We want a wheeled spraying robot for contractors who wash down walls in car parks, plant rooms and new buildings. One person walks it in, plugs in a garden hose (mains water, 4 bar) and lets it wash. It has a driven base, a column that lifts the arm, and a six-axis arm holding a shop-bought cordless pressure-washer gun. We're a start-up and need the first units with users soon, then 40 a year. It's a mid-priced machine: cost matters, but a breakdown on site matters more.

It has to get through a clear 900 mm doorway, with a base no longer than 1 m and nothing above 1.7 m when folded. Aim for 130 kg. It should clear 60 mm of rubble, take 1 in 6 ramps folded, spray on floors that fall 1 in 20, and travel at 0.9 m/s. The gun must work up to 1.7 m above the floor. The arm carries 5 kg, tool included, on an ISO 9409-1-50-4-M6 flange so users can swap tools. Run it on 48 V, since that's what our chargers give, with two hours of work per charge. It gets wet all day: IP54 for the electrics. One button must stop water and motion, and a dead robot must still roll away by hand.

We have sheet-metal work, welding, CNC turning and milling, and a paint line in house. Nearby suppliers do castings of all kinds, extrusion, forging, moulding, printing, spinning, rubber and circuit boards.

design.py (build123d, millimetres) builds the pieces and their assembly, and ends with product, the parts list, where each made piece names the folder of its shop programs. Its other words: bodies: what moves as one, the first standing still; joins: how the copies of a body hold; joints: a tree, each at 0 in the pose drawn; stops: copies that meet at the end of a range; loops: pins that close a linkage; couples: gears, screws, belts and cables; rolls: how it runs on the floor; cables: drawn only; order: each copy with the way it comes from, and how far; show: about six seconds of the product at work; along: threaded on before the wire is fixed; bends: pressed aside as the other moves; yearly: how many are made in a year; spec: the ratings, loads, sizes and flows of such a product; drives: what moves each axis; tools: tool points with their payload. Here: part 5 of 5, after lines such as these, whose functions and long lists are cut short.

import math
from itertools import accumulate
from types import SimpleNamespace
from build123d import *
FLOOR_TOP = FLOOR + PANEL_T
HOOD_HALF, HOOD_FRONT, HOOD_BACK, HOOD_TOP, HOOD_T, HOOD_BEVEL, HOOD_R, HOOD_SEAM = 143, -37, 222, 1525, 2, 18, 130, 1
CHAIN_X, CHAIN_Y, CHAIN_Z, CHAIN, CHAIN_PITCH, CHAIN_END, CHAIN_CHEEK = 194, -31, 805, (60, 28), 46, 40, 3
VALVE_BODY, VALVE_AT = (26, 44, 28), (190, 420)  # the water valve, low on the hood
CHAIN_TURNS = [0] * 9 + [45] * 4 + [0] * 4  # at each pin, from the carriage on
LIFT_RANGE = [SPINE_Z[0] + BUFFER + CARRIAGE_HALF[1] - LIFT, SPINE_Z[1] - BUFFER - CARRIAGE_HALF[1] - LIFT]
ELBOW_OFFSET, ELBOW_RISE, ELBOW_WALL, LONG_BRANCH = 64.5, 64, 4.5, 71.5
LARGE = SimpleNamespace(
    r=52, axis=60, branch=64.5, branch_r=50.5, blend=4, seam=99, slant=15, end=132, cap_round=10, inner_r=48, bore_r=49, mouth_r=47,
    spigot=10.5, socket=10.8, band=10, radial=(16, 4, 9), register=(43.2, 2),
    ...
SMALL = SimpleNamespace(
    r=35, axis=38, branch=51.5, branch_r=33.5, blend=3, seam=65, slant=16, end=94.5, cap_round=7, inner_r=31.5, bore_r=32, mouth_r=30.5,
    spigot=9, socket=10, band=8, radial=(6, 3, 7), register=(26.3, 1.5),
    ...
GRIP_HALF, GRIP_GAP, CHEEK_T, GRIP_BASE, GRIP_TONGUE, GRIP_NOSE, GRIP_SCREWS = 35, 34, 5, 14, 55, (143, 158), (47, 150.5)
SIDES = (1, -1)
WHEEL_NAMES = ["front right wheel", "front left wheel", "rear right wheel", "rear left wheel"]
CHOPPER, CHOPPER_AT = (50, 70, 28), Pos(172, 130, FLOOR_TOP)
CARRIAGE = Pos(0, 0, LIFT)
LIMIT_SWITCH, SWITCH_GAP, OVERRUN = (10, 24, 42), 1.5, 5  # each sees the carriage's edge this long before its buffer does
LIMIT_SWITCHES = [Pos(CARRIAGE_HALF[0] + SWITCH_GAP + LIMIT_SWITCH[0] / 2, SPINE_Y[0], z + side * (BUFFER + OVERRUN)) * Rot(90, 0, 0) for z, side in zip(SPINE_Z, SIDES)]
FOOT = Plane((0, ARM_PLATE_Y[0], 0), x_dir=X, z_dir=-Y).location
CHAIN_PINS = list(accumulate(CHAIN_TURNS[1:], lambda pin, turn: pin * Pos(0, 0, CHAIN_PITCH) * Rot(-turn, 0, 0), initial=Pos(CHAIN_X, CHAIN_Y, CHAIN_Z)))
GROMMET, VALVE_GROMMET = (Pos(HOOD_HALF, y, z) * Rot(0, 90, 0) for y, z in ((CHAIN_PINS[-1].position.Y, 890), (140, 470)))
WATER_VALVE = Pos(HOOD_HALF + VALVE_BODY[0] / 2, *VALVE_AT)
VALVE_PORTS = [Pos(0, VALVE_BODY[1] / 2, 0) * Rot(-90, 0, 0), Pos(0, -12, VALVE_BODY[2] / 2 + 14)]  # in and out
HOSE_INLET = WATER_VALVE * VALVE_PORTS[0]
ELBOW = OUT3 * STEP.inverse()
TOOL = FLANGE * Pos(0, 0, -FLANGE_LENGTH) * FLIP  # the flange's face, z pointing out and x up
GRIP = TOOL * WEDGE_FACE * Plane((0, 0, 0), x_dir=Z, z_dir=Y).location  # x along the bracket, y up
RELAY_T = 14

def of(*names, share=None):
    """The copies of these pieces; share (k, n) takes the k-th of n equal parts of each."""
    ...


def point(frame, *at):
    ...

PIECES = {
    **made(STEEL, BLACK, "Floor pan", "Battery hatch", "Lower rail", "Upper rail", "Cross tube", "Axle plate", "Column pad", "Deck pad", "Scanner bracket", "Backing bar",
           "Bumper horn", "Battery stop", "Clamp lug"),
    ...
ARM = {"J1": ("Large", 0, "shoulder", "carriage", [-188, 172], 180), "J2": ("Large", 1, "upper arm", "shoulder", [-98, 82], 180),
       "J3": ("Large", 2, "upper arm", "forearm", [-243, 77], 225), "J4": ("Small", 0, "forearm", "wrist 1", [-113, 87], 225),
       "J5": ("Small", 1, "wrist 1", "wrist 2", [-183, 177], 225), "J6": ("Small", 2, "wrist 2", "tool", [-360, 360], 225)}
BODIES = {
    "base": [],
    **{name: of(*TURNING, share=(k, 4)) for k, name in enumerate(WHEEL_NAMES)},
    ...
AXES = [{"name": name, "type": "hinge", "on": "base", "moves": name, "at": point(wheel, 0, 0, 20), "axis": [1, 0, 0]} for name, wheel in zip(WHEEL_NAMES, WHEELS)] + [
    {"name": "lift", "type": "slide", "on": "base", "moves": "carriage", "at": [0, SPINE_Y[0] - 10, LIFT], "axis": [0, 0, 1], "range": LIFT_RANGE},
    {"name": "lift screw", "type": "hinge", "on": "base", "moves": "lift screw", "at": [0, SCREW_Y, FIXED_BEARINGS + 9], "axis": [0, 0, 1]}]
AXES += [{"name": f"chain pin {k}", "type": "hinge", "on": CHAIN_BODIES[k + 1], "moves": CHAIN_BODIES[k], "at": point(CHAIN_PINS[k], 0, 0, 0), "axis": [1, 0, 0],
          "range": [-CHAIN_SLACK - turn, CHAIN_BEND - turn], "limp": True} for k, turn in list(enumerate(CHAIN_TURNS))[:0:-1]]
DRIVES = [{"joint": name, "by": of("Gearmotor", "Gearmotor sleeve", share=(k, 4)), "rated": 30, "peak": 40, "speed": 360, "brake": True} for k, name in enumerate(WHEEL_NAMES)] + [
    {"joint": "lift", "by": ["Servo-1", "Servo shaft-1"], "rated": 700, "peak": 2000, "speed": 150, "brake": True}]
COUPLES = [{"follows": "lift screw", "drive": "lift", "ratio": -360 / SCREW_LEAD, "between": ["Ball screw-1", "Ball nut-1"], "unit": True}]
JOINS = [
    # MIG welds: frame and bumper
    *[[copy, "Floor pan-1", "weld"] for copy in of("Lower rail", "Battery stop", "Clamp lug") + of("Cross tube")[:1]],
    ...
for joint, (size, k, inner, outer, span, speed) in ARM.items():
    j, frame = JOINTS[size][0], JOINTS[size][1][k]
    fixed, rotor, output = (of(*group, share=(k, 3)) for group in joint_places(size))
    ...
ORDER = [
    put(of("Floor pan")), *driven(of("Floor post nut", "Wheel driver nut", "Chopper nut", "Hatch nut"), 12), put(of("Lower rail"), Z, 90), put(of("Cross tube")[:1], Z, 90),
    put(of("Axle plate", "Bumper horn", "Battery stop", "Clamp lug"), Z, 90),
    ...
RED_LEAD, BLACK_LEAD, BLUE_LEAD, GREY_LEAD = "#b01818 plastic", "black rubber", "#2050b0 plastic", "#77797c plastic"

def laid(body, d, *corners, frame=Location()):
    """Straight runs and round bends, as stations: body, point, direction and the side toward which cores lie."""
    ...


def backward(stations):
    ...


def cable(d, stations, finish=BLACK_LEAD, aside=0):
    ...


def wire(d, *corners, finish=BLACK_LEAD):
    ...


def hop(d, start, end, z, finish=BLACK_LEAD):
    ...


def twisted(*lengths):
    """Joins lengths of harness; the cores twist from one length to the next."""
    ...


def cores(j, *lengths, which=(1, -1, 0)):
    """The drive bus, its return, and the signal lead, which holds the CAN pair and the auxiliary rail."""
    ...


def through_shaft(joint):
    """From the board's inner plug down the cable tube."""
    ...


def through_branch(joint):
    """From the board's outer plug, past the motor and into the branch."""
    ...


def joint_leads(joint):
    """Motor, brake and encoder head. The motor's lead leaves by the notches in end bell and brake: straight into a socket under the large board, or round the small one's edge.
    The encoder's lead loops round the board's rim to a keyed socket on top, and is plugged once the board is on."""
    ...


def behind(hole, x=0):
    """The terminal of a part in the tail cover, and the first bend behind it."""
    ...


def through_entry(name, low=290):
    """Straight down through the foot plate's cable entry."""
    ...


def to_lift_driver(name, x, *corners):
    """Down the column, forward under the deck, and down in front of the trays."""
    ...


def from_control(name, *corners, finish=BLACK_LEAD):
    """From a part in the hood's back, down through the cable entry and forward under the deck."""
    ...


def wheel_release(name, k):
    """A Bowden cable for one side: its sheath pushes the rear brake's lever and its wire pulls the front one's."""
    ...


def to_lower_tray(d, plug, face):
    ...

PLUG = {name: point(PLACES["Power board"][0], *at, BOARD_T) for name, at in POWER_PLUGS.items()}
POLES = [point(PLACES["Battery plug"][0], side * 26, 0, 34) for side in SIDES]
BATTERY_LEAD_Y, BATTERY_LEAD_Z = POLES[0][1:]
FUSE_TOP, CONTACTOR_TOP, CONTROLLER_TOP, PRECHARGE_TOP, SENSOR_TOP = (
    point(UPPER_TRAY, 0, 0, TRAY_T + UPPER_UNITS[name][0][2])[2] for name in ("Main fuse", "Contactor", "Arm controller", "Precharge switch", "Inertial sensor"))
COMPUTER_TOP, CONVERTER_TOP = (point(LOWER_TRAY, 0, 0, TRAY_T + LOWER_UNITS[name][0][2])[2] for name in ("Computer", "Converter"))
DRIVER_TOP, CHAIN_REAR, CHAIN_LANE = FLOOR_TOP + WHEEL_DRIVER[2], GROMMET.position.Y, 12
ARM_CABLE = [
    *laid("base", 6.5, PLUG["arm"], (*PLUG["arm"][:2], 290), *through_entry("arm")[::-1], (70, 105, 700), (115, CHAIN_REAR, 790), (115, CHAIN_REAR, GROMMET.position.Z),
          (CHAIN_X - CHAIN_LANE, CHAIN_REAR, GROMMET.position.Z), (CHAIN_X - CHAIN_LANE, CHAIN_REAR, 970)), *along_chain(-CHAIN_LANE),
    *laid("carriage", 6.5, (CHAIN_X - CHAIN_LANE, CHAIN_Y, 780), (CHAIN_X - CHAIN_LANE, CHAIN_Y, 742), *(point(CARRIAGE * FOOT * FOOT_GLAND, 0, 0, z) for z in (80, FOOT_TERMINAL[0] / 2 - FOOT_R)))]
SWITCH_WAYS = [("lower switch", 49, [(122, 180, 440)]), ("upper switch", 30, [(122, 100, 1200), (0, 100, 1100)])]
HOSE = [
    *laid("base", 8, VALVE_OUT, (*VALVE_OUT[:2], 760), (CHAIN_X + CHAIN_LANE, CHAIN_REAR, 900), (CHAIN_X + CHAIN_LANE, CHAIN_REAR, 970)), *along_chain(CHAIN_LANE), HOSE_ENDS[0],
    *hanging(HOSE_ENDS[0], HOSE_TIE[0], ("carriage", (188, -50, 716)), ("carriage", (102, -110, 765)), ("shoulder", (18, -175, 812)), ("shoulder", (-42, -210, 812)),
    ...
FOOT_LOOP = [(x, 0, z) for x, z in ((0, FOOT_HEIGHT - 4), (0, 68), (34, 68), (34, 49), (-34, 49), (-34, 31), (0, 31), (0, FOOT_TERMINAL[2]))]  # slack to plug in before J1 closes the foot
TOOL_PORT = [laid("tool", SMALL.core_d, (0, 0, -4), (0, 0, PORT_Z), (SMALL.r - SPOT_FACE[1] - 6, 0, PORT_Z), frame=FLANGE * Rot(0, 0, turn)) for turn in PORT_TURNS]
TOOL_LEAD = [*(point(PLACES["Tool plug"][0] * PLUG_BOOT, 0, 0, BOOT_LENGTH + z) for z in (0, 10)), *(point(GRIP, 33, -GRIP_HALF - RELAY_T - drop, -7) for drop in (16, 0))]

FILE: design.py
# Rails
#   48 V, 80 A: battery, its plug, main fuse, isolator. Two contactors in series switch it onto the power board's drive bus, which has fuses
#     for each wheel driver (20 A), the lift driver (20 A) and the arm (15 A for its 600 W, on doubled contacts). Each small joint board has 6.3 A behind its inlet.
#     That inlet has two ways and the outlet four, so the two leads can't be swapped.
#     The precharge switch, a relay with a resistor, bridges the second contactor only, and its coil hangs on that contactor's safety channel. The first contactor closes,
#     the relay fills the bus (5 mF through 22 ohm in 0.5 s), and the second closes. The chopper, on the left wheel driver's terminals, holds the bus under 60 V.
#   Charge socket, 5 A: through a blocking diode and a 7.5 A fuse on the power board, so that its contacts are dead without the charger.
#   48 V logic, 5 A: from ahead of the contactors, through the power board to the converter.
#   48 V auxiliary, 1 A: from the logic rail through two contacts of the safety relay, or the two of the brake release button, to the arm's brakes and
#     the joint boards' converters (36 W). It has its own core and plug pins, and no path to the drive bus or to a motor's bridge. On each board a resistor damps it ahead of the converters.
#   24 V, 6 A: converter to arm controller, and on to contactor coils, precharge switch, buttons, water valve and scanner. 12 V, 4 A: converter to computer and inertial sensor.
#   12 V and 3.3 V, 0.15 A: on each joint board, from the auxiliary rail, for gate drivers, processor and encoder head. J6's 12 V also feeds the tool socket, through a 50 mA fuse.
# Drives and inputs
#   Wheel motors (10 A peak each): a channel of that side's wheel driver; one cable for the phases, one for encoder and brake.
#   Lift servo (20 A peak), its brake and encoder, and both limit switches: the lift driver, by four cables down the column.
#   Joint motors (16 A peak in J1 to J3, 4 A in J4 to J6), brakes and encoder heads: the board under each cap, by three short leads.
#     Drive bus, auxiliary rail and CAN reach the boards by the arm cable in the chain, the plug in the foot, and two cores and a signal lead from board to board.
#     The arm's CAN ends in 120 ohm on the power board and on J6's board, whose solder jumper alone is closed.
#   Gun: J6's board switches the trigger relay by two cores through the tool socket; two more take the free-drive button to its 3.3 V input and ground.
#   Water valve: an output of the arm controller behind its safety relay. It opens just before the pump starts, and shuts without current.
#   Stop button: two channels to the safety relay in the arm controller. Water and pump stop at once and the drives ramp down; after 0.8 s it drops both contactors,
#     the precharge relay and the auxiliary rail, and all brakes are closed. Only the start button arms it again, and only if the mirror contacts show all three open.
#   Brake release button, for the arm alone: while it is held in a stop, it feeds the auxiliary rail and the drive bus stays dead. The joint boards short their windings
#     and then open their brakes, so that the arm sinks slowly and can be pushed away. The wheels' and the lift's brakes stay closed.
#   Wheel release handle, for the wheels alone: while it is pulled, two Bowden cables lift the four brakes by their levers. It needs no current.
#   Inertial sensor: its two tilt outputs go to the arm controller by a cable of their own.
#   Operator: a tablet by Wi-Fi through the antenna, or a cable in the network socket; both go to the computer.
#   Scanner and arm controller: Ethernet to the computer. Wheel drivers, lift driver and inertial sensor: CAN.
CABLES = [
    # Battery to drive bus
    wire(8, POLES[0], *[(x, y, BATTERY_LEAD_Z) for x, y in ((62, BATTERY_LEAD_Y), (62, -10), (104, -55), (104, -104))], (104, -104, FUSE_TOP), finish=RED_LEAD),
    wire(8, (110, -136, FUSE_TOP), (110, -136, 272), (115, 100, 272), *behind(0, -4.5)[::-1], finish=RED_LEAD),
    wire(8, *behind(0, 4.5), (85, 100, 272), (85, -40, 272), (70, -108, 272), (70, -108, CONTACTOR_TOP), finish=RED_LEAD),
    hop(8, (66, -132, CONTACTOR_TOP), (-6, -132, CONTACTOR_TOP), 263, RED_LEAD),
    hop(8, (14, -108, CONTACTOR_TOP), PLUG["bus"], 277, RED_LEAD),
    wire(8, POLES[1], *[(x, y, BATTERY_LEAD_Z) for x, y in ((-62, BATTERY_LEAD_Y), (-62, -40), PLUG["return"][:2])], PLUG["return"]),
    hop(3, (128, -144, PRECHARGE_TOP), (0, -138, CONTACTOR_TOP), 282, RED_LEAD),  # precharge: from the second contactor's inlet,
    hop(3, (124, -108, PRECHARGE_TOP), (22, -102, CONTACTOR_TOP), 282, RED_LEAD),  # to its outlet
    hop(3, (136, -126, PRECHARGE_TOP), (-42, -126, CONTROLLER_TOP), 298),
    hop(5, (156, 110, FLOOR_TOP + CHOPPER[2]), (156, 50, DRIVER_TOP), 145),
    hop(4, (76, -120, CONTACTOR_TOP), PLUG["logic"], 249, RED_LEAD),
    wire(6, *behind(1), (-110, -150, 256), (*PLUG["charge"][:2], 256), PLUG["charge"]),
    # Power board to its loads
    hop(7, PLUG["left wheels"], (156, -50, DRIVER_TOP), 228),
    hop(7, PLUG["right wheels"], (-156, -50, DRIVER_TOP), 242),
    to_lower_tray(6, "lift", -228),
    to_lower_tray(5, "converter", -223),
    cable(6.5, ARM_CABLE),
    # Low voltage and signals
    hop(4, (102, -205, CONVERTER_TOP), (-30, -205, COMPUTER_TOP), 168),
    wire(4, (119, -113, 120), (119, -66.5, 120), (119, -66.5, 200), (-45, -66.5, 200), (-45, -108, 200)),
    wire(3, (-35, -120, 205), (-16, -120, 205)),
    wire(3, (-35, -160, 200), (43, -160, 200), (43, -142, 200)),
    hop(3, (126, -205, SENSOR_TOP), (-42, -205, CONTROLLER_TOP), 270),
    *[from_control(name, (x, -116, 290), (x, -116, CONTROLLER_TOP)) for name, x in (("Stop button", -74), ("Start button", -92), ("Brake release button", -52))],
    *[from_control(name, (x, -100, 290), (x, -280, 290), (x, -280, 125), (x, -228, 125), finish=GREY_LEAD) for name, x in (("Network socket", -85), ("Antenna", -62))],
    wire(4, point(WATER_VALVE, VALVE_BODY[0] / 2 + 14, -13, 0), *[(HOOD_HALF + VALVE_BODY[0] + 14, 140, z) for z in (VALVE_AT[1], VALVE_GROMMET.position.Z)], (122, 140, VALVE_GROMMET.position.Z),
         (122, 205, 455), (30, 205, 440), *through_entry("valve", 300), (5, 70, 300), (-119, -116, 300), (-119, -116, CONTROLLER_TOP)),
    wire(4, (-35, PLUG["controller"][1], 212), (*PLUG["controller"][:2], 212), PLUG["controller"], finish=BLUE_LEAD),
    wire(5, (-100, -228, 125), (-100, -272, 125), (-100, -272, 205), (-100, -228, 205), finish=GREY_LEAD),
    wire(5, (-12, -275, 298), (-12, -252, 298), (-12, -252, 262), (-50, -280, 225), (-50, -280, 130), (-50, -228, 130), finish=GREY_LEAD),
    wire(4, (10, -275, 298), (10, -222, 298), (-50, -222, 298), (-50, -222, CONTROLLER_TOP)),
    wire(3, (-10, -150, 120), (2, -150, 120), finish=BLUE_LEAD),
    wire(3, (-130, -130, 108), (-155, -130, 108), (-155, -65, 108), finish=BLUE_LEAD),
    wire(3, (60, -108, 110), (60, -95, 110), (155, -95, 110), (155, -65, 110), finish=BLUE_LEAD),
    wire(3, (138, -192, 190), (150, -192, 190), (150, -192, 161), (-15, -192, 161), (-15, -192, COMPUTER_TOP), finish=BLUE_LEAD),
    # Wheel motors, lift servo and limit switches
    *[wire(d, (side * 198, end * y, z), (side * 198, end * y, DRIVER_TOP)) for side in SIDES for end in SIDES for d, y, z in ((7, 58, 178.7), (5, 40, 183.8))],
    *wheel_release("right release", 0), *wheel_release("left release", 1),
    to_lift_driver("servo", 40, (-6, 58, 1470), (-6, 120, 1470), (-6, 120, 1270)),
    to_lift_driver("servo encoder", 57, (6, 58, 1450), (6, 120, 1450), (6, 120, 1270)),
    *[to_lift_driver(name, x, (edge, 5, z), (122, 5, z), *corners) for (name, x, corners), (edge, _, z) in zip(SWITCH_WAYS, (point(switch, LIMIT_SWITCH[0] / 2, -7, 0) for switch in LIMIT_SWITCHES))],
    # Arm harness. At each cable tube the signal lead has a small plug of its own, so that both pass the bore; it is drawn beside the supply cores
    *cores(LARGE, through_shaft("J1"), laid("carriage", LARGE.core_d, *FOOT_LOOP, frame=CARRIAGE * FOOT)),
    *cores(LARGE, through_shaft("J2"), backward(through_branch("J1"))),
    *cores(LARGE, through_branch("J2"), backward(through_branch("J3"))),
    *cores(SMALL, through_shaft("J3"), laid("forearm", 10, (0, 0, -4), (0, 0, -ELBOW_OFFSET), (ELBOW_RISE, 0, -ELBOW_OFFSET), frame=ELBOW), backward(through_branch("J4"))),
    *cores(SMALL, through_shaft("J4"), backward(through_branch("J5"))),
    *cores(SMALL, through_shaft("J5"), backward(through_branch("J6"))),
    *[cable(1, twisted(through_shaft("J6"), port), finish, aside) for port, pair in zip(TOOL_PORT, ((2.1, -2.1), (0.7, -0.7))) for finish, aside in zip((RED_LEAD, BLACK_LEAD), pair)],
    *[lead for joint in ARM for lead in joint_leads(joint)],
    # Tool socket, relay, gun; and the water hose, which slides in its tie and has the slack that spraying needs
    cable(3, laid("tool", 3, *TOOL_LEAD)),
    cable(3, laid("tool", 3, (27, -GRIP_HALF - RELAY_T, 0), (27, -60, 0), (46, -60, 0), frame=GRIP)),
    cable(8, HOSE, "#c9cbc8 plastic"),
]

SPRAYING, ACROSS = {"J1": 0, "J2": 25, "J3": -30, "J4": -25, "J5": -80, "J6": -12}, {"J1": -35, "J5": -50, "J6": 25}


def stroke(links, pose, of_links=4):
    bend = {f"chain pin {k}": CHAIN_TURNS[k + links] - CHAIN_TURNS[k] for k in range(5, 13)}
    return {"move": {"lift": 2 * CHAIN_PITCH * links, **bend, **{joint: turn * links / of_links for joint, turn in pose.items()}}, "seconds": 0.65, "steady": True}


product = {
    "name": "Wheeled spraying robot with lift column and six-axis arm",
    "yearly": 40,
    "pieces": PIECES,
    "bodies": BODIES,
    "joins": JOINS,
    "joints": AXES,
    "drives": DRIVES,
    "couples": COUPLES,
    "stops": [{"joint": "lift", "at": at, "between": ["Carriage plate-1", buffer]} for at, buffer in zip(LIFT_RANGE, ("Buffer-1", "Buffer-3"))],
    "rolls": {"along": [0, -1, 0], "wheels": [[name, tyre] for name, tyre in zip(WHEEL_NAMES, of("Tyre"))]},
    # Each web, with the bolts within it, parts its brush's bristles as it travels
    "bends": [[brush, copy] for k, brush in enumerate(of("Slot brush")) for copy in of("Carriage web", "Web bolt", share=(k, 2))],
    "loops": [{"between": ["chain link 1", "carriage"], "at": point(CHAIN_PINS[0], 0, 0, 0), "axis": [1, 0, 0]}],
    # Bracket and gun are part of the arm's 5 kg; here the 5 kg is counted on top of them
    "tools": [{"on": "Tool flange-1", "at": point(TOOL, 0, 0, 0), "payload_kg": 5}],
    "cables": CABLES,
    "order": ORDER,
    "show": [{"move": {"roll": 300}, "seconds": 0.9}, *[stroke(k, SPRAYING) for k in (1, 2, 3, 4)], {"move": ACROSS, "seconds": 0.9}, *[stroke(k, {**SPRAYING, **ACROSS}) for k in (3, 2, 1, 0)]],
    # IP54 holds for the electrics, in the arm and under the deck. Brushes close the column's two slots; what passes them drains, and wets only sealed, plated or stainless parts.
    "spec": {"grams": 130000, "size": [None, None, HOOD_TOP], "volts": 48, "ip": 54,
             # From the valve, mains water goes on through the hose to the gun's pump
             "flows": [{"of": "water", "bar": 4, "in": point(HOSE_INLET, 0, 0, 28), "out": point(WATER_VALVE * VALVE_PORTS[1], 0, 0, -2), "bore": 5}]},
}
